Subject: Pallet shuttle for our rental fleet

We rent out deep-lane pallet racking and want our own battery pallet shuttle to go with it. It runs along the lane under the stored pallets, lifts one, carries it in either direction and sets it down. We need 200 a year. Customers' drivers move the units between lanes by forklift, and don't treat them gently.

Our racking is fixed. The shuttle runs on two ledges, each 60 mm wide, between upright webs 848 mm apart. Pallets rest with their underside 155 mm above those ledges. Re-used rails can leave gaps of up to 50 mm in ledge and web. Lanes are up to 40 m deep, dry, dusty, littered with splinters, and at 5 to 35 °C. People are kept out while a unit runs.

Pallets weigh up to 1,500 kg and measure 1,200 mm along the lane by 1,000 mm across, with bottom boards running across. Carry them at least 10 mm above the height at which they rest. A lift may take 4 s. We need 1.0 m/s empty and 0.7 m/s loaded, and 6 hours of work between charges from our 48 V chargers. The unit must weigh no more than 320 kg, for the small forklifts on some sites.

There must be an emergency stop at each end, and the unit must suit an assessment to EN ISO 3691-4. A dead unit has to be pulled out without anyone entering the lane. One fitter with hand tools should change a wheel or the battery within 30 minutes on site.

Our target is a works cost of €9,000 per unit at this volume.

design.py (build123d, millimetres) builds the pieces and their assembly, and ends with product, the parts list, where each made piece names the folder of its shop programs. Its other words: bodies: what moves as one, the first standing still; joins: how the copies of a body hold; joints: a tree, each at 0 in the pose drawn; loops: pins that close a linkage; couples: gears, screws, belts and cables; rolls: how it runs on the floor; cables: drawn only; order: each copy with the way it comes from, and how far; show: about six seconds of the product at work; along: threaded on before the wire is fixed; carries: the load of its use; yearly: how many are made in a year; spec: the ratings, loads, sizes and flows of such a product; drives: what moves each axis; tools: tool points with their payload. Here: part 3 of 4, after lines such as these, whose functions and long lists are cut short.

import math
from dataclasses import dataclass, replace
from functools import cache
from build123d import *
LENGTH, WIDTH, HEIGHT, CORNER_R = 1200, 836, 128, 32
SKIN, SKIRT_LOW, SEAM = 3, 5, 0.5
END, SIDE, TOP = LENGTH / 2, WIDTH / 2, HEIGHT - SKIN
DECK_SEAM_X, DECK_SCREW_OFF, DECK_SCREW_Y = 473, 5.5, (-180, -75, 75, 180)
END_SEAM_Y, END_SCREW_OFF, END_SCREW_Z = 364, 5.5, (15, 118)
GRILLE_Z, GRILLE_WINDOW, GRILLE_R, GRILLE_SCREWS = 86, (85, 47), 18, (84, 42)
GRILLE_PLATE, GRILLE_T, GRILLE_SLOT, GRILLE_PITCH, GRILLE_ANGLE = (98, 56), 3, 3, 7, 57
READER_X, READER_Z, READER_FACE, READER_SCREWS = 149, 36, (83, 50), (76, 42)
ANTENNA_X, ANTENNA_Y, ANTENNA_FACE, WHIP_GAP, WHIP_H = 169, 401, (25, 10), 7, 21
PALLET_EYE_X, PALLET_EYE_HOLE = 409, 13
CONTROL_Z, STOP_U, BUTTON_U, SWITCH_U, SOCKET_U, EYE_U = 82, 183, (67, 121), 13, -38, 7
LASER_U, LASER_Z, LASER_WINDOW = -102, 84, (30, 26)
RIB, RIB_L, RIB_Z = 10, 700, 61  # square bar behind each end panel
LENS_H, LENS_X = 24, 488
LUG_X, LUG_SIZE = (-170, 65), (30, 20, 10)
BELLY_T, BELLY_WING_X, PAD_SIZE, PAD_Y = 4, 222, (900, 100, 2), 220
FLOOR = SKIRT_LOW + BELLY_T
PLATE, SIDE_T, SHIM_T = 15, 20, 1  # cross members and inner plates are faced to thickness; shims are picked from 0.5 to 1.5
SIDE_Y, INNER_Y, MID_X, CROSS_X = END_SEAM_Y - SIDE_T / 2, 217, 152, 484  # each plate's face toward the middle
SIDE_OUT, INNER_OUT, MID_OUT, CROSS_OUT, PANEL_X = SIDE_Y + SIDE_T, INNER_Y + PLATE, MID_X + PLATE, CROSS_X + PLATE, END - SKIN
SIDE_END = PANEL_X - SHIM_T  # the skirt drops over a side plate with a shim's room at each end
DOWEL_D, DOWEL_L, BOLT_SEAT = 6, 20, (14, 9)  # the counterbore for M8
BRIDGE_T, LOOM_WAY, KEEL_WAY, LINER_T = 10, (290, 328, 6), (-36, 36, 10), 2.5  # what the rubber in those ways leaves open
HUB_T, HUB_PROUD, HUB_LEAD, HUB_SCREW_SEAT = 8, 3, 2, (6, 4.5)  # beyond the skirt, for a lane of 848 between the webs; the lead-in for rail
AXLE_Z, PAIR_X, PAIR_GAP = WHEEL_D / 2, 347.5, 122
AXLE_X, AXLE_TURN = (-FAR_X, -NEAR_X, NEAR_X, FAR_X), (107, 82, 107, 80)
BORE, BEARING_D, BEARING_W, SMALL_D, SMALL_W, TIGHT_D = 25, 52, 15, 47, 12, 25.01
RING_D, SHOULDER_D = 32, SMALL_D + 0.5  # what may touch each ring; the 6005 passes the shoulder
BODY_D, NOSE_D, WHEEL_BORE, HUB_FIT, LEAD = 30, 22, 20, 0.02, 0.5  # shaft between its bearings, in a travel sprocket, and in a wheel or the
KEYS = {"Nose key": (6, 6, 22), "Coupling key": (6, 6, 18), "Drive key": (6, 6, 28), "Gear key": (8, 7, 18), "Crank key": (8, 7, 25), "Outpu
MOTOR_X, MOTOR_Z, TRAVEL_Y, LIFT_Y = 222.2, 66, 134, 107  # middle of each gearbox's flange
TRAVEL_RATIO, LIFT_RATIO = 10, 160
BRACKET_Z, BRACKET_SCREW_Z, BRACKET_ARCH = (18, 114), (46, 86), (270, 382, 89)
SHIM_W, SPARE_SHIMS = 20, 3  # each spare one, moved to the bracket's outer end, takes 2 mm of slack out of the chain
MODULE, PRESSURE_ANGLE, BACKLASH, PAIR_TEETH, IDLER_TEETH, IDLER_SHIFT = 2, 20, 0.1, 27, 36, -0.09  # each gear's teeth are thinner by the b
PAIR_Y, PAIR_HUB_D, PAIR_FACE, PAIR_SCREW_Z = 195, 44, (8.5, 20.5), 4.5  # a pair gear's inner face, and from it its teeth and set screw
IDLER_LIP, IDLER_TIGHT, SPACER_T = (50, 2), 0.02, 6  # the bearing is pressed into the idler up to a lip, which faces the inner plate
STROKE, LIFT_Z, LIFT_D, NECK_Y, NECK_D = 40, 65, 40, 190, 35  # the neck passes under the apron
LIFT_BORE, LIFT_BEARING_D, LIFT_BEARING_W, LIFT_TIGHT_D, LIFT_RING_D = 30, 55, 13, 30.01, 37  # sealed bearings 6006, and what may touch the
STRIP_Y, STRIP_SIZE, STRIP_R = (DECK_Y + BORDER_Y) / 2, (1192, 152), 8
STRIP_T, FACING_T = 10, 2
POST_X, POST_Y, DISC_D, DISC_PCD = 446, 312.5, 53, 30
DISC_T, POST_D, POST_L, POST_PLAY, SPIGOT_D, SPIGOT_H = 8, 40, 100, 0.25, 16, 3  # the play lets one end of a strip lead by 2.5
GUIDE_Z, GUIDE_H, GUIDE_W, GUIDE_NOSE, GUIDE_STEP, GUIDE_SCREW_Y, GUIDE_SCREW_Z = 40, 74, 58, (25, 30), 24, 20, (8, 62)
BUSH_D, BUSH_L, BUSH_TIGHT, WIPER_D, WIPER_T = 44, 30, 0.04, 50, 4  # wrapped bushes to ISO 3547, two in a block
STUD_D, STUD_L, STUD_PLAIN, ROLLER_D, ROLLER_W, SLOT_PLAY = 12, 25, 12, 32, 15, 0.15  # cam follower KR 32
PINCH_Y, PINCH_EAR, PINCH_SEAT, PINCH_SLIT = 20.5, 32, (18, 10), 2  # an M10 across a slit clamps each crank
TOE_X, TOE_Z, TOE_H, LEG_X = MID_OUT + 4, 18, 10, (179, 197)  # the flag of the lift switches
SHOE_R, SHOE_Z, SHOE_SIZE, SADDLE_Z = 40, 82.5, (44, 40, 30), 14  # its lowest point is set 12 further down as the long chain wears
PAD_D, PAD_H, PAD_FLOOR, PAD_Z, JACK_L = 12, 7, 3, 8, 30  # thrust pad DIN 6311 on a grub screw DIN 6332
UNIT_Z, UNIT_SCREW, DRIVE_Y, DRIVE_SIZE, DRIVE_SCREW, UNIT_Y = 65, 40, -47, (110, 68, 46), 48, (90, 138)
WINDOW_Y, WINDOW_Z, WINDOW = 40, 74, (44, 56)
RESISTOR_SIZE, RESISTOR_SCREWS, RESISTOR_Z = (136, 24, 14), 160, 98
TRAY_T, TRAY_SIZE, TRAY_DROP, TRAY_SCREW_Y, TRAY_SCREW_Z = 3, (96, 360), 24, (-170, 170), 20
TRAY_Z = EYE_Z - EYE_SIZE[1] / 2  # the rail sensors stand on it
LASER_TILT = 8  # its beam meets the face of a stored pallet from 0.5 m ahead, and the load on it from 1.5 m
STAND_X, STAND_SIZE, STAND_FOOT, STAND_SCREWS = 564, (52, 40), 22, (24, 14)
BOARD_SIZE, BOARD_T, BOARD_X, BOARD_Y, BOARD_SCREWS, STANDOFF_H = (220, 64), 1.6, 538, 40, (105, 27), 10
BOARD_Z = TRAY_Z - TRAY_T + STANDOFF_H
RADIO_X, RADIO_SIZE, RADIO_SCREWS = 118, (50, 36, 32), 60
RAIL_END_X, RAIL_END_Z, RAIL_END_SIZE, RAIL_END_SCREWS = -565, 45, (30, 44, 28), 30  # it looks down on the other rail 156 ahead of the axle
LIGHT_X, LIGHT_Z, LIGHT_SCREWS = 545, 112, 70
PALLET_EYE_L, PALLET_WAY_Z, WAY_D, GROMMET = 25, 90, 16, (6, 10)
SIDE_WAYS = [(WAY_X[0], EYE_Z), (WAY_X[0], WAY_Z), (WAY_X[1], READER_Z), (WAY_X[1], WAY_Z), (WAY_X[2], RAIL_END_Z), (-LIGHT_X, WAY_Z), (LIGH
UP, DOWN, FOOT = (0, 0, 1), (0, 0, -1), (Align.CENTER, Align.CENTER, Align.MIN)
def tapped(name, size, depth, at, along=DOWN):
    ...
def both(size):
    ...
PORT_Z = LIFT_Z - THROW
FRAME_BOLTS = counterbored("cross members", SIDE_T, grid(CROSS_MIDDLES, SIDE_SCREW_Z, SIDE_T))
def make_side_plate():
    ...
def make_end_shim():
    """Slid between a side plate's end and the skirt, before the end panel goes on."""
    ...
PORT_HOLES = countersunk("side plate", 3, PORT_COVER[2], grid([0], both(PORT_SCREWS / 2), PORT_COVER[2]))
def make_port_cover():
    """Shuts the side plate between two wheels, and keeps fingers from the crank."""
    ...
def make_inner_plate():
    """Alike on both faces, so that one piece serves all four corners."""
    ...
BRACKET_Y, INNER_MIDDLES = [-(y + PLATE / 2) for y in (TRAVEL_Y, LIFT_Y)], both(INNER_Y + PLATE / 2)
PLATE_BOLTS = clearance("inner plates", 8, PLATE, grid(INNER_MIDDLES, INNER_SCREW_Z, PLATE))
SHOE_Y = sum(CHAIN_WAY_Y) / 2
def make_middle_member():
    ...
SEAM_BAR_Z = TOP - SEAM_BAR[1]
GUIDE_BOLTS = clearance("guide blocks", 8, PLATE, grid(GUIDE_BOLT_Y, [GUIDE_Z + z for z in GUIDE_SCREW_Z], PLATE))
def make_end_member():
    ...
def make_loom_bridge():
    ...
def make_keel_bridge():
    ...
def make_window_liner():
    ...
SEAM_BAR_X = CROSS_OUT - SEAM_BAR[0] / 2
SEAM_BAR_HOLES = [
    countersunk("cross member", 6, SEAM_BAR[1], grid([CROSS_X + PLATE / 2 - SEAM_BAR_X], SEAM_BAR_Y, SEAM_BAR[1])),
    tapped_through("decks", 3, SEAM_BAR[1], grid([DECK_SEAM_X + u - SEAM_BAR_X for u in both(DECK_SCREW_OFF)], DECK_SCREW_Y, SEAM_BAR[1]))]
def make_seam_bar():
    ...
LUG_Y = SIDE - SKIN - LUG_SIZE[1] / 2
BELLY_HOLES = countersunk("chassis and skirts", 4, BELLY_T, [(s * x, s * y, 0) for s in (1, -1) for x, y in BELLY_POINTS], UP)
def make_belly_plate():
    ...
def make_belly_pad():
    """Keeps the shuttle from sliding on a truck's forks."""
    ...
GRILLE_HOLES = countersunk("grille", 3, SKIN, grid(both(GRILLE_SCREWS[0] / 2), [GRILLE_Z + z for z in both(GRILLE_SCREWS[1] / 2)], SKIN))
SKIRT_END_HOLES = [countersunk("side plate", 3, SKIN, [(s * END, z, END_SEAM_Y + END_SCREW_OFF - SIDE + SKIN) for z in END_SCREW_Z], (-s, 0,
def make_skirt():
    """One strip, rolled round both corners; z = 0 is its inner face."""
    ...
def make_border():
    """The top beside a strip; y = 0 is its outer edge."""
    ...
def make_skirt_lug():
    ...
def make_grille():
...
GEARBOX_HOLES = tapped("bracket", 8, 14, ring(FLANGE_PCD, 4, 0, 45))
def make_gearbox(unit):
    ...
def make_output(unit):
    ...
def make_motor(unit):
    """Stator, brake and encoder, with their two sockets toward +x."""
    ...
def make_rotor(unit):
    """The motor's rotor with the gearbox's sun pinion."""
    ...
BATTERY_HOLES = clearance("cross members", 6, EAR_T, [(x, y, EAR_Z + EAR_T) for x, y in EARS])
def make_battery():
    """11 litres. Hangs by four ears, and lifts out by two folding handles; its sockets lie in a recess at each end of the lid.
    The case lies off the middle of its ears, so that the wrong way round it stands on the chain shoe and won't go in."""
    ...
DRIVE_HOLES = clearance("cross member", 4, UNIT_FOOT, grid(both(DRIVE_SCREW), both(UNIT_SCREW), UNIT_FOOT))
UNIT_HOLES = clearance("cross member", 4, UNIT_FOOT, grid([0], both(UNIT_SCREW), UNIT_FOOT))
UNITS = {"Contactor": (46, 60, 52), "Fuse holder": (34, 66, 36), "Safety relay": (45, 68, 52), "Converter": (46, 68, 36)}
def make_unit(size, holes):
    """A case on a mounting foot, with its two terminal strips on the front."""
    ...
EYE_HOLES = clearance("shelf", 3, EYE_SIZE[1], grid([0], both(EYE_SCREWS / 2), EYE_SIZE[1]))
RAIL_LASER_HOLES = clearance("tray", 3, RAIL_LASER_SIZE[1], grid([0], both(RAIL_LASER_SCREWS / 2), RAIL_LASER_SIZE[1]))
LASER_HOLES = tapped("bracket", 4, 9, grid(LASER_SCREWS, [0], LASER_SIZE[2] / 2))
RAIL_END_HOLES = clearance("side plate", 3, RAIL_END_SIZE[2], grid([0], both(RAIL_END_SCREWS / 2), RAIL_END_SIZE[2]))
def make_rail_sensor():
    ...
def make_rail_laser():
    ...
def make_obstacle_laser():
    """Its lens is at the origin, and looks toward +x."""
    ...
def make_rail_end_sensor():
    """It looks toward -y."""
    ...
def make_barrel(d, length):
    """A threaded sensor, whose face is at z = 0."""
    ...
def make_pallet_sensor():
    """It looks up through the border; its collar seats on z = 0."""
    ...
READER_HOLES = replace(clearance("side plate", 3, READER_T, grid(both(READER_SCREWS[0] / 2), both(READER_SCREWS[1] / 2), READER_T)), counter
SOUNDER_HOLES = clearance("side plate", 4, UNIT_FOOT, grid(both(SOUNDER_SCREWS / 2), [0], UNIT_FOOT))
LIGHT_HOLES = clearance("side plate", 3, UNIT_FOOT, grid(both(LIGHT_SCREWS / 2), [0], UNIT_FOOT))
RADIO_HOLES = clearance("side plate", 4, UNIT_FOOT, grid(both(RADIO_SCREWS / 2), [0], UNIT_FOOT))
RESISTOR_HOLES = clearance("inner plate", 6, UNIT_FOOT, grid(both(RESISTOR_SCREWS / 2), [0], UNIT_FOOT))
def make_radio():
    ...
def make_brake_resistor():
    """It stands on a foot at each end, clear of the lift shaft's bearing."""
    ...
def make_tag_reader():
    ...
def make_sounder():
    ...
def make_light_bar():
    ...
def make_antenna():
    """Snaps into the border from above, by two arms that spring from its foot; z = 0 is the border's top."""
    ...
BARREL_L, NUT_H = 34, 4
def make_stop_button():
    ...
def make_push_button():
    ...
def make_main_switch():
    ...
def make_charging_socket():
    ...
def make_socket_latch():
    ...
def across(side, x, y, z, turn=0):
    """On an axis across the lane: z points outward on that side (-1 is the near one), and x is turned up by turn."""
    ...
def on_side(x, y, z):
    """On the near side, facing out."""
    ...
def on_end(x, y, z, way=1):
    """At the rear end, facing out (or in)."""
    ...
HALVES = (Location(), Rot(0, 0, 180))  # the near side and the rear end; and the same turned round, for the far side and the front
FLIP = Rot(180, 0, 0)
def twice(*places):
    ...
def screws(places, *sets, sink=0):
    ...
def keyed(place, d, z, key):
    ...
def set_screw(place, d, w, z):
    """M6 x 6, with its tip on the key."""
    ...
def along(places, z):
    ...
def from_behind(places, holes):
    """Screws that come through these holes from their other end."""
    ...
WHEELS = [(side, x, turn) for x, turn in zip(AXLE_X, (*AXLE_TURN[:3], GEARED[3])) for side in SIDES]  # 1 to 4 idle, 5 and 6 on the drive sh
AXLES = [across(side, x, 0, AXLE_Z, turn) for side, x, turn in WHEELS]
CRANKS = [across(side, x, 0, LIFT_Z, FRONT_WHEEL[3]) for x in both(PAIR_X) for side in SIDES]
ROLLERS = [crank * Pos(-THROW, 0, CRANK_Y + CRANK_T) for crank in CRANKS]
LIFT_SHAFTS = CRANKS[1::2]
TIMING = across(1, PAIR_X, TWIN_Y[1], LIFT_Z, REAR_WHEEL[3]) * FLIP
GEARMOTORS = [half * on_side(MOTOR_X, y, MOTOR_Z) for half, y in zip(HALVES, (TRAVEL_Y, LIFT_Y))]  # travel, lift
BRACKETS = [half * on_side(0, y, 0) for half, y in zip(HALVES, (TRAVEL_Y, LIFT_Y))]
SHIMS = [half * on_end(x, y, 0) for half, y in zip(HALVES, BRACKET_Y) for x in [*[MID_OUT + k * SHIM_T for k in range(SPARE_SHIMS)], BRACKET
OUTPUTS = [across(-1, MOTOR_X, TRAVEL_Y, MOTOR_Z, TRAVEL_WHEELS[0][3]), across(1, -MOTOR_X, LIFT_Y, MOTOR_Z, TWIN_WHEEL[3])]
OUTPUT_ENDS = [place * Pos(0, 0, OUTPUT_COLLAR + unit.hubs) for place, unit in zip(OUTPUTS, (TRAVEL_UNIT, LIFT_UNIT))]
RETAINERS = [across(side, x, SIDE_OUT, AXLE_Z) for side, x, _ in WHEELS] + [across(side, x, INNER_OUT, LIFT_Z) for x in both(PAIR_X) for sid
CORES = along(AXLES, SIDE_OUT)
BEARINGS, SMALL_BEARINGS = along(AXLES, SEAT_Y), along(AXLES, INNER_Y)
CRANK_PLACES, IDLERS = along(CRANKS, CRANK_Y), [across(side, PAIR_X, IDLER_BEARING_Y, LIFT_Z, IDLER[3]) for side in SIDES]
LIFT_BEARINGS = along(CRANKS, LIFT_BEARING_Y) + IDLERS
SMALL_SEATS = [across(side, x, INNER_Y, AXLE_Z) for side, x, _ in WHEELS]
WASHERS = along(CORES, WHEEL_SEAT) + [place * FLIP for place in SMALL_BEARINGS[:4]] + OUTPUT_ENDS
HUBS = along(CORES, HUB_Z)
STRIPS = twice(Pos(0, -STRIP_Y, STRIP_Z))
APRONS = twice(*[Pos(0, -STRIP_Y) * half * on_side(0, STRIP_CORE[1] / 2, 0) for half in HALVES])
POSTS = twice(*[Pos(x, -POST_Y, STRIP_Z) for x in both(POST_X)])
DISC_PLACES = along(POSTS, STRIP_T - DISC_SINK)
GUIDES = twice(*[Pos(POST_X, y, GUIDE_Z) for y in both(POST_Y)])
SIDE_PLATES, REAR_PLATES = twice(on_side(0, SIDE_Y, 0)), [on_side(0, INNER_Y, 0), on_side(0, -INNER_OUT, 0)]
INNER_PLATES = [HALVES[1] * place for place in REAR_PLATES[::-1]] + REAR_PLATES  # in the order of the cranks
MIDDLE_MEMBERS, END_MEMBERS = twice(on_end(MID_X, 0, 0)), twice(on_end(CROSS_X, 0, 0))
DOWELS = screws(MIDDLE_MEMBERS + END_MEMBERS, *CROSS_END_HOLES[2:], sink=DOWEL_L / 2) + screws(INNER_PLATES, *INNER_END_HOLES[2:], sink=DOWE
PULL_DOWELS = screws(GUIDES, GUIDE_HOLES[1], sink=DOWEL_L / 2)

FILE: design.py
PAD = Pos(SHOE_X, SHOE_Y, SHOE_Z + PAD_Z)
BRIDGE_IN = (PLATE - BRIDGE_T) / 2
LOOM_BRIDGES = [place for member in MIDDLE_MEMBERS + END_MEMBERS for place in (member * Pos(0, 0, BRIDGE_IN), member * Pos(0, 0, PLATE - BRIDGE_IN) * Rot(0, 180, 0))]
SEAM_BARS = twice(Pos(SEAM_BAR_X, 0, SEAM_BAR_Z))
SKIRTS, PANELS, COVERS = twice(on_side(0, SIDE - SKIN, 0)), twice(on_end(PANEL_X, 0, 0)), twice(Pos(DECK_SEAM_X, 0, TOP))
LENSES = twice(Pos(END - CORNER_R, CORNER_R - SIDE, TOP - LENS_H / 2) * FLIP, Pos(CORNER_R - END, CORNER_R - SIDE, TOP - LENS_H / 2) * Rot(0, 0, 180))
TRAYS, SHELVES = twice(Pos(CROSS_OUT, 0, TRAY_Z)), twice(Pos(0, -SIDE_OUT, TRAY_Z) * Rot(0, 0, -90))
STANDS, LASERS = twice(across(1, STAND_X, STAND_Y, TRAY_Z, 90)), twice(across(-1, LASER_X, -LASER_U, LASER_Z, LASER_TILT))
BOARDS = twice(Pos(BOARD_X, BOARD_Y, BOARD_Z) * Rot(0, 0, 90))
RAIL_LASERS, RAIL_SENSORS = [place * RAIL_LASER_PLACE for place in TRAYS], [place * Pos(SHELF_EYE_X, 0, 0) for place in SHELVES]
DRIVES = twice(on_end(CROSS_X, DRIVE_Y, UNIT_Z, -1))
UNIT_PLACES = twice(*[on_end(CROSS_X, y, UNIT_Z, -1) for y in UNIT_Y])  # in the order of UNITS
RESISTOR = across(1, -PAIR_X, -INNER_Y, RESISTOR_Z)
READERS, SOUNDERS = twice(on_side(READER_X, SIDE_OUT, READER_Z)), twice(on_side(0, SIDE_OUT, GRILLE_Z))
RADIOS, RAIL_ENDS = twice(on_side(RADIO_X, SIDE_OUT, GRILLE_Z)), twice(on_side(RAIL_END_X, SIDE_OUT, RAIL_END_Z))
PORTS = twice(*[on_side(x, SIDE_OUT, PORT_Z) for x in both(PAIR_X)])
LIGHTS = twice(*[on_side(x, SIDE_OUT, LIGHT_Z) for x in both(LIGHT_X)])
LIFT_SWITCH_L = 40
LIFT_SWITCHES = [half * on_end(TOE_X - 1.5, STRIP_Y, z) for half, z in zip(HALVES, (TOE_Z + STROKE, TOE_Z))]  # up, down
STOPS = twice(on_end(END, STOP_U, CONTROL_Z))
SWITCH, SOCKET, *BUTTONS = [HALVES[1] * on_end(END, u, CONTROL_Z) for u in (SWITCH_U, SOCKET_U, *BUTTON_U)]

# Every screw in the chassis, a wheel, shaft, gear, sprocket, crank or beam, and each cam follower's stud, goes in with medium thread locker.
# The disc screws hold each strip square on its posts: they are of class 10.9, bright zinc-plated, and tightened to 8 N m.
SCREWS = {
    "Frame screw": "ISO4762 M8x25", "Plate screw": "ISO4762 M8x30",
    "Hub screw": "ISO4762 M3x10", "End screw": "ISO10642 M8x20", "Retainer screw": "ISO10642 M4x12", "Set screw": "ISO4026 M6x6",
    "Gearbox screw": "ISO4762 M8x16", "Bracket screw": "ISO4762 M8x30", "Flush screw": "ISO10642 M8x30", "Guide screw": "ISO4762 M8x25",
    "Coupling screw": "ISO4762 M5x16", "Pinch screw": "ISO4762 M10x25",
    "Spine screw": "ISO10642 M6x20", "Apron screw": "ISO10642 M3x8", "Disc screw": "ISO4762 M5x16", "Seam bar screw": "ISO10642 M6x20",
    "Belly screw": "ISO10642 M4x12", "Skirt screw": "ISO10642 M3x10", "Panel screw": "ISO10642 M3x10", "Deck screw": "ISO10642 M3x10",
    "Grille screw": "ISO10642 M3x6", "Battery screw": "ISO4762 M6x16", "Resistor screw": "ISO4762 M6x16", "Unit screw": "ISO4762 M4x12", "Tray screw": "ISO4762 M4x10",
    "Laser screw": "ISO4762 M4x10", "Sensor screw": "ISO4762 M3x14", "Board screw": "ISO4762 M3x6", "Reader screw": "ISO4762 M3x30",
    "Sounder screw": "ISO4762 M4x12", "Radio screw": "ISO4762 M4x12", "Rail end screw": "ISO4762 M3x35", "Light screw": "ISO4762 M3x10", "Port screw": "ISO10642 M3x10"}


def at(places, piece):
    return [place * piece for place in places]


def fastened(places, name):
    return at(places, make_screw(SCREWS[name]))


if __name__ == "__main__":
    assembly = Compound(children=[
        *at(SIDE_PLATES, make_side_plate()),  # Side plate
        *at(INNER_PLATES, make_inner_plate()),  # Inner plate
        *at(MIDDLE_MEMBERS, make_middle_member()),  # Middle member
        *at(END_MEMBERS, make_end_member()),  # End member
        *at(SEAM_BARS, make_seam_bar()),  # Seam bar
        *at(PORTS, make_port_cover()),  # Port cover
        *at(twice(*[on_end(SIDE_END, y, 0) for y in both(END_SEAM_Y)]), make_end_shim()),  # End shim
        *at(LOOM_BRIDGES, make_loom_bridge()),  # Loom bridge
        *at(along(MIDDLE_MEMBERS, BRIDGE_IN), make_keel_bridge()),  # Keel bridge
        *at([member * Pos(WINDOW_Y, WINDOW_Z) for member in END_MEMBERS], make_window_liner()),  # Window liner
        Pos(0, 0, SKIRT_LOW) * make_belly_plate(),  # Belly plate-1
        *at(twice(Pos(0, PAD_Y, SKIRT_LOW - PAD_SIZE[2])), make_belly_pad()),  # Belly pad
        *at(SKIRTS, make_skirt()),  # Skirt
        *at(twice(Pos(0, -SIDE, TOP)), make_border()),  # Border
        *at(twice(*[Pos(x, -LUG_Y, FLOOR) for x in LUG_X]), make_skirt_lug()),  # Skirt lug
        *at(twice(on_side(0, SIDE - SKIN - GRILLE_T, GRILLE_Z)), make_grille()),  # Grille
        *at(LENSES, make_lens()),  # Lens
        PANELS[0] * make_rear_panel(),  # Rear panel-1
        PANELS[1] * make_front_panel(),  # Front panel-1
        *at([panel * Pos(0, RIB_Z) for panel in PANELS], make_panel_rib()),  # Panel rib
        Pos(0, 0, TOP) * make_deck(),  # Deck-1
        *at(COVERS, make_service_cover()),  # Service cover

        *at(CORES, make_wheel_core()),  # Wheel core
        *at(CORES, make_tyre()),  # Tyre
        *at(HUBS, make_hub_disc()),  # Hub disc
        *at(WASHERS, make_end_washer()),  # End washer
        *at(RETAINERS, make_retainer()),  # Retainer
        *at(BEARINGS, make_ring(BORE, 33.6, BEARING_W)),  # Inner ring
        *at(BEARINGS, make_ring(34.2, BEARING_D, BEARING_W)),  # Outer ring
        *at(SMALL_BEARINGS, make_ring(BORE, RING_D, SMALL_W)),  # Small inner ring
        *at(SMALL_SEATS, make_ring(32.6, SMALL_D, SMALL_W)),  # Small outer ring
        *at(LIFT_BEARINGS, make_lift_inner_ring()),  # Lift inner ring
        *at(LIFT_BEARINGS, make_lift_outer_ring()),  # Lift outer ring
        *at(AXLES[:4], make_idle_axle()),  # Idle axle
        *at(AXLES[6:], make_driven_axle()),  # Driven axle
        *at(AXLES[4:6], make_drive_shaft()),  # Drive shaft
        AXLES[5] * make_coupling_body(),  # Coupling body-1
        AXLES[5] * make_coupling_cap(),  # Coupling cap-1
        *at(along(AXLES[4:], PAIR_Y), make_pair_gear()),  # Pair gear
        *at([place * FLIP for place in along(IDLERS, IDLER_W)], make_idler_gear()),  # Idler gear
        *at(along(CRANKS[2:], LIFT_BEARING_Y - SPACER_T), make_bearing_spacer()),  # Bearing spacer
        AXLES[4] * Pos(0, 0, DRIVE_SPROCKET_Y) * make_drive_sprocket(),  # Drive sprocket-1
        on_side(0, TRAVEL_CHAIN_Y, 0) * make_travel_chain(),  # Travel chain-1
        *at(BRACKETS, make_motor_bracket()),  # Motor bracket
        *at(SHIMS, make_bracket_shim()),  # Bracket shim
        GEARMOTORS[0] * make_gearbox(TRAVEL_UNIT),  # Travel gearbox-1
        GEARMOTORS[0] * make_motor(TRAVEL_UNIT),  # Travel motor-1
        GEARMOTORS[0] * make_rotor(TRAVEL_UNIT),  # Travel rotor-1
        OUTPUTS[0] * make_output(TRAVEL_UNIT),  # Travel output-1
        OUTPUT_ENDS[0] * FLIP * make_motor_sprocket(),  # Motor sprocket-1

        GEARMOTORS[1] * make_gearbox(LIFT_UNIT),  # Lift gearbox-1
        GEARMOTORS[1] * make_motor(LIFT_UNIT),  # Lift motor-1
        GEARMOTORS[1] * make_rotor(LIFT_UNIT),  # Lift rotor-1
        OUTPUTS[1] * make_output(LIFT_UNIT),  # Lift output-1
        *at([OUTPUTS[1] * Pos(0, 0, y - LIFT_Y) * FLIP for y in TWIN_Y], make_twin_sprocket()),  # Twin sprocket
        on_side(0, -SHORT_CHAIN_Y, 0) * make_short_lift_chain(),  # Short lift chain-1
        on_side(0, -LONG_CHAIN_Y, 0) * make_long_lift_chain(),  # Long lift chain-1
        on_side(SHOE_X, -SHOE_Y - SHOE_SIZE[2] / 2, SHOE_Z) * make_chain_shoe(),  # Chain shoe-1
        PAD * make_thrust_pad(),  # Thrust pad-1
        PAD * Pos(0, 0, PAD_FLOOR) * make_shoe_screw(),  # Shoe screw-1
        LIFT_SHAFTS[0] * make_front_lift_shaft(),  # Front lift shaft-1
        LIFT_SHAFTS[1] * make_rear_lift_shaft(),  # Rear lift shaft-1
        LIFT_SHAFTS[0] * Pos(0, 0, LIFT_SPROCKET_Y) * make_lift_sprocket(),  # Lift sprocket-1
        TIMING * make_timing_sprocket(),  # Timing sprocket-1
        TIMING * make_locking_bush(),  # Locking bush-1
        *at(CRANK_PLACES, make_crank()),  # Crank
        *at(ROLLERS, make_roller_stud()),  # Roller stud
        *at(ROLLERS, make_roller()),  # Roller
        *at([on_side(0, y - PLATE / 2, 0) for y in (STRIP_Y, -STRIP_Y)], make_spine()),  # Spine
        *at(STRIPS, make_strip_plate()),  # Strip plate
        *at(APRONS, make_strip_apron()),  # Strip apron
        *at(along(STRIPS, STRIP_T), make_strip_facing()),  # Strip facing
        *at(POSTS, make_post()),  # Post
        *at(DISC_PLACES, make_disc()),  # Disc
        *at(GUIDES, make_guide_block()),  # Guide block
        *at([guide * Pos(0, 0, z) for guide in GUIDES for z in (0, WIPER_Z - BUSH_L)], make_ring(POST_D, BUSH_D + BUSH_TIGHT, BUSH_L)),  # Bush
        *at(along(GUIDES, WIPER_Z), make_ring(POST_D - 1.2, WIPER_D + 0.2, WIPER_T)),  # Wiper

        Location() * make_battery(),  # Battery-1
        DRIVES[0] * make_unit(DRIVE_SIZE, DRIVE_HOLES),  # Travel drive-1
        DRIVES[1] * make_unit(DRIVE_SIZE, DRIVE_HOLES),  # Lift drive-1
        UNIT_PLACES[0] * make_unit(UNITS["Contactor"], UNIT_HOLES),  # Contactor-1
        UNIT_PLACES[1] * make_unit(UNITS["Fuse holder"], UNIT_HOLES),  # Fuse holder-1
        UNIT_PLACES[2] * make_unit(UNITS["Safety relay"], UNIT_HOLES),  # Safety relay-1
        UNIT_PLACES[3] * make_unit(UNITS["Converter"], UNIT_HOLES),  # Converter-1
        RESISTOR * make_brake_resistor(),  # Brake resistor-1
        *at(TRAYS, make_tray()),  # Tray
        *at([tray * Pos(x, y, -TRAY_T) for tray in TRAYS for x, y in STANDOFFS], make_ring(3, 4.2, STANDOFF_H)),  # Standoff
        *at(BOARDS, make_control_board()),  # Control board
        *at(SHELVES, make_sensor_bracket()),  # Sensor bracket
        *at(RAIL_SENSORS, make_rail_sensor()),  # Rail sensor
        *at(RAIL_LASERS, make_rail_laser()),  # Rail laser
        *at(RAIL_ENDS, make_rail_end_sensor()),  # Rail end sensor
        *at(STANDS, make_laser_bracket()),  # Laser bracket
        *at(LASERS, make_obstacle_laser()),  # Obstacle laser
        *at(twice(*[Pos(x, -END_SEAM_Y, TOP) for x in both(PALLET_EYE_X)]), make_pallet_sensor()),  # Pallet sensor
        *at(LIFT_SWITCHES, make_barrel(8, LIFT_SWITCH_L)),  # Lift switch
        *at([place * Pos(0, 0, MID_X - TOE_X + 1.5) * FLIP for place in LIFT_SWITCHES], make_nut(8, 13, 4)),  # Switch nut
        *at(twice(*[on_side(x, SIDE_Y, z) for x, z in SIDE_WAYS]), make_ring(GROMMET[0], WAY_D + 1, GROMMET[1])),  # Grommet
        *at(READERS, make_tag_reader()),  # Tag reader
        *at(SOUNDERS, make_sounder()),  # Sounder
        *at(LIGHTS, make_light_bar()),  # Light bar
        *at(RADIOS, make_radio()),  # Radio
        *at(twice(Pos(ANTENNA_X, -ANTENNA_Y, HEIGHT)), make_antenna()),  # Antenna
        *at(STOPS, make_stop_button()),  # Stop button
        *at(BUTTONS, make_push_button()),  # Push button
        SWITCH * make_main_switch(),  # Main switch-1
        SOCKET * make_charging_socket(),  # Charging socket-1
        SOCKET * make_socket_latch(),  # Socket latch-1
        *at(along([*STOPS, SWITCH], -SKIN - NUT_H), make_nut(SMALL_BARREL, 19, NUT_H)),  # Small panel nut
        *at(along([*BUTTONS, SOCKET], -SKIN - NUT_H), make_nut(LARGE_BARREL, 25, NUT_H)),  # Large panel nut

        *at([keyed(place, *WHEEL_KEY) for place in AXLES], make_key("Nose key")),  # Nose key
        *at([keyed(place, *CRANK_KEY) for place in CRANKS], make_key("Crank key")),  # Crank key
        *at([keyed(place, *PAIR_KEY) for place in AXLES[4:]], make_key("Gear key")),  # Gear key
        *at([keyed(place, *COUPLING_KEY) for place in AXLES[4:6]], make_key("Coupling key")),  # Coupling key
        *at([keyed(AXLES[4], *DRIVE_KEY), keyed(OUTPUTS[0], *TRAVEL_UNIT.key_seat)], make_key("Drive key")),  # Drive key
        keyed(LIFT_SHAFTS[0], *LIFT_KEY) * make_key("Lift key"),  # Lift key-1
        keyed(OUTPUTS[1], *LIFT_UNIT.key_seat) * make_key("Output key"),  # Output key-1
        *fastened([set_screw(place, BORE, 8, PAIR_Y + PAIR_SCREW_Z) for place in AXLES[4:]] + [set_screw(AXLES[4], NOSE_D, 6, DRIVE_SPROCKET_Y + DRIVE_SPROCKET.screw)], "Set screw"),  # Set screw
        *fastened([set_screw(LIFT_SHAFTS[0], LIFT_D, 12, LIFT_SPROCKET_Y + LIFT_SPROCKET.screw)], "Set screw"),  # Set screw
        *at(DOWELS, make_dowel()),  # Dowel
        *at(PULL_DOWELS, make_pull_dowel()),  # Pull dowel
        *fastened(screws(SIDE_PLATES, FRAME_BOLTS, sink=BOLT_SEAT[1]), "Frame screw"),  # Frame screw
        *fastened(from_behind(MIDDLE_MEMBERS, PLATE_BOLTS) + screws(END_MEMBERS, PLATE_BOLTS), "Plate screw"),  # Plate screw
        *fastened(screws(HUBS, HUB_HOLES, sink=HUB_SCREW_SEAT[1]), "Hub screw"),  # Hub screw
        *fastened(screws(WASHERS, WASHER_HOLE), "End screw"),  # End screw
        *fastened(screws(RETAINERS, RETAINER_HOLES), "Retainer screw"),  # Retainer screw
        *fastened(screws([AXLES[5]], COUPLING_HOLES), "Coupling screw"),  # Coupling screw
        *fastened(screws(CRANK_PLACES, PINCH_HOLE, sink=PINCH_SEAT[1]), "Pinch screw"),  # Pinch screw
        *fastened(screws(BRACKETS, FLANGE_BOLTS, sink=BOLT_SEAT[1]), "Gearbox screw"),  # Gearbox screw
        *fastened([member * Pos(y, z) * FLIP for member, y in zip(MIDDLE_MEMBERS, BRACKET_Y) for z in BRACKET_SCREW_Z], "Flush screw"),  # Flush screw
        *fastened([member * Pos(y, z, PLATE) for member, y in zip(END_MEMBERS, BRACKET_Y) for z in BRACKET_SCREW_Z], "Bracket screw"),  # Bracket screw
        *fastened(screws(END_MEMBERS, GUIDE_BOLTS), "Guide screw"),  # Guide screw
        *fastened(screws(STRIPS, STRIP_HOLES[0]), "Spine screw"),  # Spine screw
        *fastened(screws(DISC_PLACES, DISC_HOLES, sink=DISC_HOLES.counterbore[1]), "Disc screw"),  # Disc screw
        *fastened(screws(APRONS, APRON_HOLES), "Apron screw"),  # Apron screw
        *fastened(screws(SEAM_BARS, SEAM_BAR_HOLES[0]), "Seam bar screw"),  # Seam bar screw
        *fastened(screws([Pos(0, 0, SKIRT_LOW)], BELLY_HOLES), "Belly screw"),  # Belly screw
        *fastened(screws(SKIRTS, *SKIRT_END_HOLES), "Skirt screw"),  # Skirt screw
        *fastened(screws(PORTS, PORT_HOLES), "Port screw"),  # Port screw
        *fastened(screws(SKIRTS, GRILLE_HOLES), "Grille screw"),  # Grille screw
        *fastened(screws(PANELS, PANEL_HOLES), "Panel screw"),  # Panel screw
        *fastened(screws([Pos(0, 0, TOP)], DECK_HOLES) + screws(COVERS, COVER_HOLES), "Deck screw"),  # Deck screw
        *fastened(screws([Location()], BATTERY_HOLES), "Battery screw"),  # Battery screw
        *fastened(screws(DRIVES, DRIVE_HOLES) + screws(UNIT_PLACES, UNIT_HOLES), "Unit screw"),  # Unit screw
        *fastened(screws([RESISTOR], RESISTOR_HOLES), "Resistor screw"),  # Resistor screw
        *fastened(screws(TRAYS, TRAY_HOLES[-1]) + screws(SHELVES, SHELF_HOLES[-1]) + screws(STANDS, STAND_HOLES[-1]), "Tray screw"),  # Tray screw
        *fastened(screws(STANDS, STAND_HOLES[0]), "Laser screw"),  # Laser screw
        *fastened(screws(RAIL_LASERS, RAIL_LASER_HOLES) + screws(RAIL_SENSORS, EYE_HOLES), "Sensor screw"),  # Sensor screw
        *fastened(screws(BOARDS, BOARD_HOLES), "Board screw"),  # Board screw
        *fastened(screws(READERS, READER_HOLES, sink=READER_HOLES.counterbore[1]), "Reader screw"),  # Reader screw
        *fastened(screws(SOUNDERS, SOUNDER_HOLES), "Sounder screw"),  # Sounder screw
        *fastened(screws(RADIOS, RADIO_HOLES), "Radio screw"),  # Radio screw
        *fastened(screws(RAIL_ENDS, RAIL_END_HOLES), "Rail end screw"),  # Rail end screw
        *fastened(screws(LIGHTS, LIGHT_HOLES), "Light screw"),  # Light screw
    ])


# ================================================================ the product
def named(piece, *numbers):
    return [f"{piece}-{k}" for k in numbers]


def batch(piece, each, *units):
    """The copies that belong to these units, where every unit has the same number."""
    return [f"{piece}-{each * (unit - 1) + k}" for unit in units for k in range(1, each + 1)]


def made(name, material, finish, **more):
    return {name: {"folder": name.lower().replace(" ", "_"), "material": material, "finish": finish, **more}}


def bought(name, what, finish, material, grams, **more):
    return {name: {"bought": what, "finish": finish, "material": material, "grams": grams, **more}}


def female(*sets):
    return [{"male": False, "d": h.tap, "pitch": h.pitch, "from": list(p), "to": list(Vector(p) + Vector(h.along) * h.tap_depth)} for h in sets for p in h.at]


def fine(male, d, z0, z1, pitch=1):
    return [{"male": male, "d": d, "pitch": pitch, "from": [0, 0, z0], "to": [0, 0, z1]}]

def gearmotor(prefix, what, unit, grams):
    return {**bought(f"{prefix} gearbox", what, "aluminium", "steel C45", grams[0], threads=female(GEARBOX_HOLES)),
            **bought(f"{prefix} motor", what, "black paint", "aluminium 6061-T6", grams[1]),
            **bought(f"{prefix} rotor", what, "steel", "steel C45", grams[2]),
            **bought(f"{prefix} output", what, "steel", "alloy steel 42CrMo4", grams[3], threads=female(tapped("end screw", 8, END_TAP, [(0, 0, unit.shaft_end)])))}


RED, FRAME, BLACK, BLACKENED = "#e5302f paint", "#2b2c2e paint", "black plastic", "blackened steel"
S235, DC01, C45, CRMO = "mild steel S235", "steel DC01", "steel C45", "alloy steel 42CrMo4"
PIECES = {}
for family in (
    *[made(name, S235, FRAME) for name in ("Side plate", "Inner plate", "Middle member", "End member", "Belly plate", "Port cover")],
    *[made(name, S235, "zinc steel") for name in ("Seam bar", "Motor bracket", "Retainer")],
    *[made(name, DC01, RED) for name in ("Skirt", "Border", "Front panel", "Rear panel", "Deck", "Service cover")],
    made("Skirt lug", S235, RED), made("Panel rib", S235, RED), *[made(name, "stainless steel 304", "stainless steel") for name in ("Bracket shim", "End shim")],
    made("Strip apron", DC01, "black paint"), made("Loom bridge", "rubber NBR", "black rubber"), made("Keel bridge", "rubber NBR", "black rubber"),
    made("Grille", "stainless steel 304", "stainless steel"), made("Lens", "acrylic", "white plastic"),
    made("Belly pad", "rubber NBR", "black rubber"), made("Strip facing", "rubber NBR", "#1c1c1c rubber"),
    made("Wheel core", C45, "#4b4b4d paint"), made("Tyre", "TPU", "#33260f plastic"), made("Hub disc", "acetal (POM)", "#958e8e plastic"),
    made("End washer", C45, BLACKENED), made("Guide block", C45, BLACKENED), made("Crank", CRMO, BLACKENED),
    *[made(name, CRMO, "steel") for name in ("Idle axle", "Driven axle", "Drive shaft", "Front lift shaft", "Rear lift shaft")],
    *[made(f"{name} sprocket", C45, BLACKENED) for name in ("Drive", "Lift", "Motor", "Twin", "Timing")],
    *[made(name, C45, BLACKENED) for name in ("Pair gear", "Idler gear", "Bearing spacer")],
    made("Chain shoe", "HDPE", "green plastic"),
    made("Spine", C45, "black paint"), made("Strip plate", "structural steel S355", "black paint"),
    made("Post", "hardened shaft steel", "steel"), made("Disc", "stainless steel 303", "stainless steel"),
    *[made(name, "galvanised steel DX51D", "zinc steel") for name in ("Tray", "Sensor bracket", "Laser bracket")],
    made("Control board", "FR4", "green plastic"),
    gearmotor("Travel", "servo motor 48 V 1 kW 3.18 N m with brake and encoder, on planetary gearbox 10:1, 100 N m", TRAVEL_UNIT, (2700, 2900, 900, 600)),
    gearmotor("Lift", "servo motor 48 V 500 W 1.59 N m with brake and encoder, on high-torque planetary gearbox 160:1, 220 N m", LIFT_UNIT, (4500, 1600, 600, 700)),
    bought("Lift inner ring", "ball bearing 6006-2RS C3, 30 x 55 x 13", "steel", "bearing steel 100Cr6", 45),
    bought("Lift outer ring", "ball bearing 6006-2RS C3, 30 x 55 x 13", "steel", "bearing steel 100Cr6", 75),
    bought("Travel chain", "roller chain ISO 606 08B-1, 24 links", BLACKENED, C45, 210),
    bought("Short lift chain", "duplex roller chain ISO 606 08B-2, 38 links", BLACKENED, C45, 650),
    bought("Long lift chain", "duplex roller chain ISO 606 08B-2, 108 links", BLACKENED, C45, 1840),
    bought("Coupling body", "two-piece keyed clamp coupling 20 x 42 x 72, heads sunk", BLACKENED, C45, 240),
    bought("Coupling cap", "two-piece keyed clamp coupling 20 x 42 x 72, heads sunk", BLACKENED, C45, 260, threads=female(COUPLING_TAPS)),
    bought("Locking bush", "keyless cone clamp (locking bush) 40 x 53, 600 N m", "steel", C45, 250),
    bought("Pull dowel", "dowel pin with internal thread ISO 8735 6x20", "steel", "bearing steel 100Cr6", 4),
    bought("Bush", "PTFE-lined dry bearing bush ISO 3547 40x44x30", "bronze", DC01, 60),
    bought("Shoe screw", "grub screw DIN 6332 M6x30 with locking patch and captive thrust pad DIN 6311", BLACKENED, C45, 5, threads=fine(True, 6, JACK_L, 6.5)),
    bought("Thrust pad", "grub screw DIN 6332 M6x30 with locking patch and captive thrust pad DIN 6311", BLACKENED, C45, 4),
    bought("Roller stud", "cam follower needle bearing KR32-PP", "steel", "bearing steel 100Cr6", 50, threads=fine(True, STUD_D, -STUD_PLAIN, -STUD_L, 1.5)),
    bought("Roller", "cam follower needle bearing KR32-PP", "steel", "bearing steel 100Cr6", 50),
    bought("Grommet", "split cable grommet 6 x 10 for a 16 hole", "black rubber", "rubber EPDM", 2),
    bought("Window liner", "edge protection strip 15 x 2.5", "black rubber", "rubber EPDM", 8),
    bought("Wiper", "wiper seal G 40x50x4", "black rubber", "rubber NBR", 5),
    *[bought(name, f"parallel key DIN 6885 A {w}x{h}x{length}", "steel", C45, round(w * h * length * 0.0074)) for name, (w, h, length) in KEYS.items()],
    bought("Battery", "LiFePO4 battery pack 48 V 40 Ah with BMS protection, thermistor and 20 A charge fuse", "#27406b paint", DC01, 18000),
    bought("Travel drive", "servo drive 48 V 30 A, 80 A peak, CANopen, with two-channel STO and a brake output fed from its own 24 V input", "black paint", "aluminium 6063-T6", 550),
    bought("Lift drive", "servo drive 48 V 15 A, 40 A peak, CANopen, with two-channel STO, chopper and a brake output fed from its own 24 V input", "black paint", "aluminium 6063-T6", 500),
    bought("Brake resistor", "braking resistor 2.2 ohm in an aluminium case, 2 kJ a stop", "aluminium", "aluminium 6063-T6", 120),
    bought("Contactor", "DC contactor 48 V 100 A with mirror contact and switched precharge, coil 24 V with suppressor", "grey plastic", "PBT-GF30 V0", 350),
    bought("Fuse holder", "fuse holder 80 V with 40 A slow main fuse and 10 A control fuse", BLACK, "PBT-GF30 V0", 110),
    bought("Safety relay", "two-channel safety relay 24 V with monitored reset, feedback loop and four outputs", "yellow plastic", "PA6 V0", 220),
    bought("Converter", "DC-DC converter 48 V to 24 V 120 W with remote input", "aluminium", "aluminium 6063-T6", 260),
    bought("Rail sensor", "photoelectric sensor 24 V PNP", BLACK, "ABS", 20),
    bought("Rail laser", "miniature time-of-flight laser sensor 24 V PNP, 1.5 m, with a switching window", BLACK, "ABS", 15),
    bought("Rail end sensor", "photoelectric sensor with background suppression 24 V PNP", BLACK, "ABS", 45),
    bought("Obstacle laser", "laser distance sensor 24 V, 3 m", BLACK, "ABS", 90, threads=female(LASER_HOLES)),
    bought("Pallet sensor", "photoelectric sensor M8 with collar, 24 V PNP", BLACK, "brass C360", 10, threads=fine(True, 8, 0, -PALLET_EYE_L)),
    bought("Lift switch", "inductive proximity sensor M8 24 V PNP, 3 mm range", "chrome", "stainless steel 303", 12, threads=fine(True, 8, 0, -LIFT_SWITCH_L)),
    bought("Tag reader", "RFID reader 24 V with CAN", "#262624 plastic", "PBT-GF30", 210),
    bought("Sounder", "sounder 24 V 2 W", BLACK, "ABS", 70),
    bought("Light bar", "LED light bar 24 V 2 W", "white plastic", "PC", 20),
    bought("Radio", "two-way radio modem 2.4 GHz, 24 V, with CAN", "grey plastic", "ABS", 70),
    bought("Antenna", "snap-in twin whip antenna 2.4 GHz with coaxial lead", BLACK, "PA6", 6),
    bought("Stop button", "emergency stop button 16 mm, two break contacts", "#b01515 plastic", "PA6", 25, threads=fine(True, SMALL_BARREL, 0, -14)),
    bought("Push button", "stainless push button 22 mm 24 V", "stainless steel", "stainless steel 304", 35, threads=fine(True, LARGE_BARREL, 0, -14)),
    bought("Main switch", "rotary switch 16 mm 60 V 3 A", BLACK, "PA6", 20, threads=fine(True, SMALL_BARREL, 0, -14)),
    bought("Charging socket", "latching charging socket 60 V 20 A", BLACK, "PA6", 30, threads=fine(True, LARGE_BARREL, 0, -14)),
    bought("Socket latch", "latching charging socket 60 V 20 A", "grey plastic", "PA6", 2),
    bought("Small panel nut", "panel nut M16x1", "zinc steel", "brass C360", 4, threads=fine(False, SMALL_BARREL, 0, NUT_H)),
    bought("Large panel nut", "panel nut M22x1", "zinc steel", "brass C360", 6, threads=fine(False, LARGE_BARREL, 0, NUT_H)),
    {name: {"bought": what} for name, what in {**SCREWS, "Inner ring": "BEARING 6205", "Outer ring": "BEARING 6205", "Small inner ring": "BEARING 6005", "Small outer ring": "BEARING 6005",
                                               "Dowel": "ISO2338 6x20", "Standoff": "STANDOFF M3x10", "Switch nut": "ISO4035 M8x1"}.items()},
):
    PIECES.update(family)
for name in ("Hub screw", "Reader screw"):
    PIECES[name]["finish"] = "stainless steel"
PIECES["Disc screw"]["finish"] = "zinc steel"


def wheel(k):
    return [*[f"{piece}-{k}" for piece in ("Wheel core", "Tyre", "Hub disc", "End washer", "End screw", "Nose key", "Inner ring", "Small inner ring")], *batch("Hub screw", 6, k)]


def crank(k):
    return [f"Crank-{k}", f"Roller stud-{k}", f"Crank key-{k}", f"Pinch screw-{k}", f"Lift inner ring-{k}"]


def beam(k):
    return [f"Spine-{k}", f"Strip plate-{k}", f"Strip facing-{k}", *batch("Spine screw", 9, k), *batch("Strip apron", 2, k), *batch("Apron screw", 10, k),
            *batch("Post", 2, k), *batch("Disc", 2, k), *batch("Disc screw", 8, k)]


def on_shaft(k):
    """A pair gear with its key and set screw."""
    return [f"Pair gear-{k}", f"Gear key-{k}", f"Set screw-{k}"]


AXLE_NAMES = [f"idle wheel {k}" for k in (1, 2, 3, 4)] + ["travel", "travel", "geared wheel 1", "geared wheel 2"]
AXLE_COPIES = named("Idle axle", 1, 2, 3, 4) + named("Drive shaft", 1, 2) + named("Driven axle", 1, 2)
LIFT_NAMES, LIFT_COPIES = ("lift", "rear lift shaft"), ("Front lift shaft-1", "Rear lift shaft-1")
MEMBER_COPIES, TIMING_COPIES = named("Middle member", 1, 2) + named("End member", 1, 2), ["Timing sprocket-1", "Locking bush-1"]
BODIES = {
    "chassis": ["Side plate-1"],
    **{AXLE_NAMES[k - 1]: [f"Idle axle-{k}", *wheel(k), f"End washer-{8 + k}", f"End screw-{8 + k}"] for k in (1, 2, 3, 4)},
    "travel": [*named("Drive shaft", 1, 2), *wheel(5), *wheel(6), *on_shaft(1), *on_shaft(2), "Drive sprocket-1", "Drive key-1", "Set screw-5",
               "Coupling body-1", "Coupling cap-1", *named("Coupling key", 1, 2), *batch("Coupling screw", len(COUPLING_BOLTS), 1)],
    **{AXLE_NAMES[5 + k]: [f"Driven axle-{k}", *wheel(6 + k), *on_shaft(2 + k)] for k in (1, 2)},
    **{f"idler {k}": [f"Idler gear-{k}", f"Lift outer ring-{4 + k}"] for k in (1, 2)},
    "travel output": ["Travel output-1", "Motor sprocket-1", "Drive key-2", "End washer-13", "End screw-13"],
    "travel rotor": ["Travel rotor-1"],
    LIFT_NAMES[0]: [LIFT_COPIES[0], "Lift sprocket-1", "Lift key-1", "Set screw-6", *crank(1), *crank(2)],
    LIFT_NAMES[1]: [LIFT_COPIES[1], *TIMING_COPIES, *crank(3), *crank(4), *named("Lift inner ring", 5, 6), *named("Bearing spacer", 1, 2)],
    "lift output": ["Lift output-1", *named("Twin sprocket", 1, 2), "Output key-1", "End washer-14", "End screw-14"],
    "lift rotor": ["Lift rotor-1"],
    **{f"roller {k}": [f"Roller-{k}"] for k in (1, 2, 3, 4)},
    "near strip": beam(1), "far strip": beam(2)}


def hinge(name, place, z=0, on="chassis", **more):
    return {"name": name, "type": "hinge", "on": on, "moves": name, "at": list((place * Pos(0, 0, z)).position), "axis": [0, 1, 0], **more}


JOINTS = [
    *[hinge(AXLE_NAMES[k], AXLES[k], SEAT_Y + BEARING_W / 2) for k in (0, 1, 2, 3, 4, 6, 7)],
    *[hinge(f"idler {k}", place, LIFT_BEARING_W / 2) for k, place in enumerate(IDLERS, 1)],
    hinge("travel output", GEARMOTORS[0], -20), hinge("travel rotor", GEARMOTORS[0], -180),
    # The cranks can turn all round; the controller works them from one dead centre to the other
    hinge("lift", LIFT_BEARINGS[0], LIFT_BEARING_W / 2, range=[0, 180]), hinge("rear lift shaft", LIFT_BEARINGS[2], LIFT_BEARING_W / 2),
    hinge("lift output", GEARMOTORS[1], -20), hinge("lift rotor", GEARMOTORS[1], -180),
    *[hinge(f"roller {k + 1}", ROLLERS[k], ROLLER_W / 2, LIFT_NAMES[k // 2]) for k in range(4)],
    *[{"name": name, "type": "slide", "on": "chassis", "moves": name, "at": [POST_X, side * POST_Y, GUIDE_Z + WIPER_Z / 2], "axis": [0, 0, 1], "range": [0, STROKE]}
      for name, side in (("near strip", -1), ("far strip", 1))]]
LOOPS = [{"type": "slot", "between": [("near strip", "far strip")[k % 2], f"roller {k + 1}"], "at": list((ROLLERS[k] * Pos(0, 0, ROLLER_W / 2)).position), "axis": [0, 1, 0], "along": [1, 0, 0]} for k in range(4)]
COUPLES = [
    {"follows": "travel output", "drive": "travel", "ratio": DRIVE_SPROCKET.teeth / MOTOR_SPROCKET.teeth, "between": ["Motor sprocket-1", "Drive sprocket-1"], "belt": "Travel chain-1"},
    {"follows": "travel rotor", "drive": "travel output", "ratio": TRAVEL_RATIO, "between": ["Travel rotor-1", "Travel output-1"], "unit": True},
    *[{"follows": f"idler {k}", "drive": "travel", "ratio": -PAIR_TEETH / IDLER_TEETH, "between": [f"Idler gear-{k}", f"Pair gear-{k}"]} for k in (1, 2)],
    *[{"follows": f"geared wheel {k}", "drive": f"idler {k}", "ratio": -IDLER_TEETH / PAIR_TEETH, "between": [f"Pair gear-{2 + k}", f"Idler gear-{k}"]} for k in (1, 2)],
    {"follows": "lift output", "drive": "lift", "ratio": LIFT_SPROCKET.teeth / TWIN_SPROCKET.teeth, "between": ["Twin sprocket-1", "Lift sprocket-1"], "belt": "Short lift chain-1"},
    {"follows": "rear lift shaft", "drive": "lift output", "ratio": TWIN_SPROCKET.teeth / TIMING_SPROCKET.teeth, "between": ["Timing sprocket-1", "Twin sprocket-2"], "belt": "Long lift chain-1"},
    {"follows": "lift rotor", "drive": "lift output", "ratio": LIFT_RATIO, "between": ["Lift rotor-1", "Lift output-1"], "unit": True}]

JOINS = [
    # Borders and ribs are stitched from inside, 20 in every 100, and not welded all along
    *[[f"Panel rib-{k}", panel, "weld"] for k, panel in ((1, "Rear panel-1"), (2, "Front panel-1"))],
    *[[piece, f"Skirt-{k}", "weld"] for k in (1, 2) for piece in [f"Border-{k}", *batch("Skirt lug", 2, k)]],
    *[[lens, f"Skirt-{k}", "glue"] for k in (1, 2) for lens in batch("Lens", 2, k)],
    *[[f"Antenna-{k}", f"Border-{k}", "snap"] for k in (1, 2)],
    *[[f"Belly pad-{k}", "Belly plate-1", "glue"] for k in (1, 2)],
    *[[f"Strip facing-{k}", f"Strip plate-{k}", "glue"] for k in (1, 2)],
    *[[f"Tyre-{k}", f"Wheel core-{k}", "overmould"] for k in range(1, 9)],
    *[[f"{piece}-{k}", shaft_copy, "press"] for k, shaft_copy in enumerate(AXLE_COPIES, 1) for piece in ("Inner ring", "Small inner ring")],
    *[[f"Lift inner ring-{k}", LIFT_COPIES[k > 2], "press"] for k in range(1, 7)],
    *[[f"Lift outer ring-{4 + k}", f"Idler gear-{k}", "press"] for k in (1, 2)],
    *[[f"Crank-{k}", LIFT_COPIES[k > 2], "clamp"] for k in (1, 2, 3, 4)],
    ["Thrust pad-1", "Chain shoe-1", "press"],
    *[["Coupling body-1", f"Drive shaft-{k}", "clamp"] for k in (1, 2)], ["Locking bush-1", LIFT_COPIES[1], "clamp"], ["Locking bush-1", "Timing sprocket-1", "clamp"],
    *[[piece, f"Guide block-{k}", "press"] for k in (1, 2, 3, 4) for piece in [f"Wiper-{k}", *batch("Bush", 2, k), *batch("Pull dowel", 2, k)]],
    *[[dowel, plate, "press"] for k, plate in enumerate(MEMBER_COPIES + named("Inner plate", 1, 2, 3, 4), 1) for dowel in batch("Dowel", 4, k)],
    *[[liner, member, "glue"] for k, member in enumerate(MEMBER_COPIES, 1) for liner in [*batch("Loom bridge", 2, k), f"Keel bridge-{k}" if k < 3 else f"Window liner-{k - 2}"]],
    *[[grommet, f"Side plate-{k}", "press"] for k in (1, 2) for grommet in batch("Grommet", len(SIDE_WAYS), k)],
    *[[standoff, f"Tray-{k}", "press"] for k in (1, 2) for standoff in batch("Standoff", 6, k)]]


def put(copies, way=UP, travel=140, **more):
    return {"put": [copies] if isinstance(copies, str) else copies, "from": list(way), "travel": travel, **more}


def lowered(copies, move):
    """Lowered into the chassis beside its place, then pushed home."""
    return {"put": [copies] if isinstance(copies, str) else copies, "path": [list(move), [0, 0, 140]]}


def group(name, *steps):
    return {"group": name, "steps": list(steps)}


def out(k, distance=1):
    """Outward across the lane, for the k-th of copies that stand near and far by turns."""
    return 0, (-distance if k % 2 else distance), 0


def end(k, distance=1):
    """Outward along the lane: 1 is the rear, 2 the front."""
    return (distance if k == 1 else -distance), 0, 0


def bearing(k):
    return [f"Inner ring-{k}", f"Outer ring-{k}"]


def lift_bearing(k):
    return [f"Lift inner ring-{k}", f"Lift outer ring-{k}"]


def radial(turn):
    return math.cos(math.radians(turn)), 0, math.sin(math.radians(turn))


def key_way(k):
    return radial(WHEELS[k - 1][2])


def lift_shaft_steps(k):
    """On the bench: the sprocket, and at each end the rear shaft's idler, a bearing, an inner plate and a crank."""
    steps = [{"put": [LIFT_COPIES[k - 1]]}]
    if k == 1:
        steps += [put("Lift key-1", UP, 10), put("Lift sprocket-1", out(2), 140), put("Set screw-6", UP, 20)]
    else:
        steps += [put(name, out(2), 120) for name in TIMING_COPIES[::-1]]
    for c in (2 * k - 1, 2 * k):
        if k == 2:
            steps += [group(f"idler {c - 2}", {"put": [f"Idler gear-{c - 2}"]}, put(lift_bearing(2 + c), out(c, -1), 20)),
                      put(f"@idler {c - 2}", out(c), 70), put(f"Bearing spacer-{c - 2}", out(c), 55)]
        steps += [put(lift_bearing(c), out(c), 50), put(f"Crank key-{c}", UP, 10),
                  group(f"inner plate {c}", {"put": [f"Inner plate-{c}"]}, put(batch("Dowel", 2, 7 + 2 * c), end(k), 15), put(batch("Dowel", 2, 8 + 2 * c), end(k, -1), 15),
                        put(f"Retainer-{8 + c}", out(c), 10), put(batch("Retainer screw", 4, 8 + c), out(c), 14)),
                  put(f"@inner plate {c}", out(c), 50), put(f"Crank-{c}", out(c), 35), put(f"Pinch screw-{c}", UP, 40)]
    return group(LIFT_NAMES[k - 1], *steps)


def member_steps(m):
    """Cross members 1 and 3 are the rear ones."""
    k = 2 - m % 2
    liner = put(f"Keel bridge-{m}", DOWN, 20) if m < 3 else put(f"Window liner-{k}", end(k), 20)
    return group(f"member {m}", {"put": [MEMBER_COPIES[m - 1]]}, put(batch("Dowel", 2, 2 * m - 1), out(k), 15), put(batch("Dowel", 2, 2 * m), out(k, -1), 15),
                 put(batch("Loom bridge", 2, m), DOWN, 20), liner)


def bay_steps(k):
    """A lift shaft between its two cross members."""
    return [lift_shaft_steps(3 - k), member_steps(k), member_steps(2 + k),
            group(f"bay {k}", {"put": [f"@member {k}"]}, put(f"@{LIFT_NAMES[2 - k]}", end(k), 15), put(batch("Plate screw", 4, k), end(k, -1), 35),
                  put(f"@member {2 + k}", end(k), 15), put(batch("Plate screw", 4, 2 + k), end(k), 35))]


def chassis_steps():
    return [*bay_steps(1), *bay_steps(2), {"put": ["@bay 1"]}, put("Side plate-1", out(1), 15), put("@bay 2", out(2), 15), put("Side plate-2", out(2), 15),
            *[put(batch("Frame screw", 8, k), out(k), 35) for k in (1, 2)]]


def axle_steps(k):
    """Both bearings are pressed on at the bench; the axle then slides in from outside."""
    steps = [{"put": [AXLE_COPIES[k - 1]]}, put(bearing(k), out(k), 50), put([f"Small inner ring-{k}", f"Small outer ring-{k}"], out(k, -1), 220)]
    if k < 5:
        steps += [put(f"End washer-{8 + k}", out(k, -1), 10), put(f"End screw-{8 + k}", out(k, -1), 25)]
    else:
        steps += [put([f"Gear key-{k - 4}", *[f"Coupling key-{k - 4}"] * (k < 7), *["Drive key-1"] * (k == 5)], key_way(k), 10)]
    fitting = [put(f"@axle {k}", out(k), 370 if k in (5, 6) else 190), put(f"Retainer-{k}", out(k), 40), put(batch("Retainer screw", 4, k), out(k), 14)]
    if k in (5, 7):
        fitting += [lowered(f"Pair gear-{k - 4}", out(k, -25 if k == 7 else -PAIR_Y - PAIR_L / 2)), put(f"Set screw-{k - 4}", key_way(k), 100)]
    if k in (6, 8):  # beside the timing sprocket: one hand holds the gear in mesh at the inner plate, and the other pushes the axle through it
        fitting = [lowered(f"Pair gear-{k - 4}", end(1, -10 if k == 6 else 10)), *fitting, put(f"Set screw-{k - 4}", key_way(k), 100)]
    if k == 5:
        fitting += [lowered("Drive sprocket-1", out(k, -190)), put("Set screw-5", key_way(k), 100)]
    return [group(f"axle {k}", *steps), *fitting]


def coupling_steps():
    return [put("Coupling body-1", key_way(5), 100), put("Coupling cap-1", radial(AXLE_TURN[2] + 180), 60), put(batch("Coupling screw", len(COUPLING_BOLTS), 1), key_way(5), 100)]


def shoe_steps():
    """The screw is drawn up into the middle member by a key from above."""
    return [group("shoe", {"put": ["Chain shoe-1"]}, put(["Thrust pad-1", "Shoe screw-1"], UP, 40)),
            {"put": ["@shoe"], "path": [[0, 0, -19], [50, 0, 0], [0, 0, 100]]}]


def guide_steps(k):
    rear = (k + 1) // 2
    return [group(f"guide {k}", {"put": [f"Guide block-{k}"]}, put(f"Bush-{2 * k - 1}", DOWN, 35), put(f"Bush-{2 * k}", UP, 40), put(f"Wiper-{k}", UP, 10)),
            put(f"@guide {k}"), put(batch("Guide screw", 4, k), end(rear), 30), put(batch("Pull dowel", 2, k), end(rear), 30)]


def beam_steps(k):
    aprons = [step for j, way in ((2 * k - 1, out(k)), (2 * k, out(k, -1))) for step in (put(f"Strip apron-{j}", way, 80), put(batch("Apron screw", 5, j), way, 12))]
    return [put(batch("Post", 2, k)),
            group(f"beam {k}", {"put": [f"Spine-{k}"]}, put(f"Strip plate-{k}", UP, 20), put(batch("Spine screw", 9, k), UP, 25), *aprons, put(f"Strip facing-{k}", UP, 10)),
            put(f"@beam {k}"), put(batch("Disc", 2, k), UP, 15), put(batch("Disc screw", 8, k), UP, 25)]


def wheel_steps(k):
    return [put(f"Nose key-{k}", key_way(k), 30), group(f"wheel {k}", {"put": [f"Wheel core-{k}"]}, {"put": [f"Tyre-{k}"], "in_place": "poured"}), put(f"@wheel {k}", out(k), 50),
            put(f"End washer-{k}", out(k), 20), put(f"End screw-{k}", out(k), 25), put(f"Hub disc-{k}", out(k), 10), put(batch("Hub screw", 6, k), out(k), 12)]


def gearmotor_steps(k, prefix, key, turn, sprockets):
    return [group(f"{prefix} unit", {"put": [f"{prefix} {part}-1" for part in ("gearbox", "motor", "rotor", "output")]},
                  put(key, radial(turn), 40), put(f"Motor bracket-{k}", out(k), 90), put(batch("Gearbox screw", 4, k), out(k), 30), *[put(name, out(k), 80) for name in sprockets],
                  put(f"End washer-{12 + k}", out(k), 10), put(f"End screw-{12 + k}", out(k), 25)),
            put(f"@{prefix} unit"), put(batch("Flush screw", 2, k), end(k, -1), 35), put(batch("Bracket screw", 2, k), end(k), 35),
            *[put(shim) for shim in batch("Bracket shim", SPARE_SHIMS + 1, k)]]


def end_bay_steps(k):
    units = list(UNITS)[2 * k - 2:2 * k]
    return [*[lowered(name, end(k, -2)) for name in (("Travel drive-1", "Lift drive-1")[k - 1], *[f"{unit}-1" for unit in units])],
            put(batch("Unit screw", 4, k, 2 + k), end(k, -1), 60),
            group(f"tray {k}", {"put": [f"Tray-{k}"]}, put(batch("Standoff", 6, k), DOWN, 15), put(f"Control board-{k}", UP, 10), put(batch("Board screw", 6, k), UP, 10),
                  put(f"Rail laser-{k}", UP, 20), put(batch("Sensor screw", 2, k), UP, 20), put(f"Laser bracket-{k}", UP, 20), put(batch("Tray screw", 2, 4 + k), UP, 14),
                  put(f"Obstacle laser-{k}", UP, 20), put(batch("Laser screw", 2, k), out(k), 12)),
            put(f"@tray {k}", end(k), 110), put(batch("Tray screw", 2, k), end(k), 14),
            put(f"Seam bar-{k}", UP, 20), put(batch("Seam bar screw", 3, k), UP, 25)]


def side_steps(k):
    return [put(batch("Grommet", len(SIDE_WAYS), k), out(k), 25), put(f"Sensor bracket-{k}", out(k), 50), put(batch("Tray screw", 2, 2 + k), out(k), 50), put(f"Rail sensor-{k}", out(k), 50), put(batch("Sensor screw", 2, 2 + k), UP, 100),
            put([f"Sounder-{k}", f"Radio-{k}", f"Rail end sensor-{k}", *batch("Light bar", 2, k)], out(k), 50),
            put(batch("Sounder screw", 2, k) + batch("Radio screw", 2, k) + batch("Rail end screw", 2, k) + batch("Light screw", 4, k), out(k), 40),
            put(batch("Pallet sensor", 2, k), UP, 30)]


def side_cover_steps(k):
    ends = end(k, -1), end(k)
    return [group(f"side cover {k}", {"put": [f"Skirt-{k}"]}, put(f"Border-{k}", UP, 10), put(batch("Skirt lug", 2, k), DOWN, 20),
                  put(batch("Lens", 2, k), DOWN, 130), put(f"Grille-{k}", out(k, -1), 60), put(batch("Grille screw", 4, k), out(k), 10), put(f"Antenna-{k}", UP, 20)),
            put(f"@side cover {k}"), put(named("End shim", 2 * k - 1, 6 - 2 * k), out(k, -1), 30), *[put(batch("Skirt screw", 2, 2 * k - 1 + j), way, 14) for j, way in enumerate(ends)],
            put(f"Tag reader-{k}", out(k), 50), put(batch("Reader screw", 4, k), out(k), 50)]


def panel_steps(k, panel, devices, nuts):
    return [group(f"panel {k}", {"put": [panel]}, put(f"Panel rib-{k}", end(k, -1), 15), *[put(device, end(k), 40) for device in devices], put(nuts, end(k, -1), 35)),
            put(f"@panel {k}", end(k), 50), put(batch("Panel screw", 4, k), end(k), 14)]
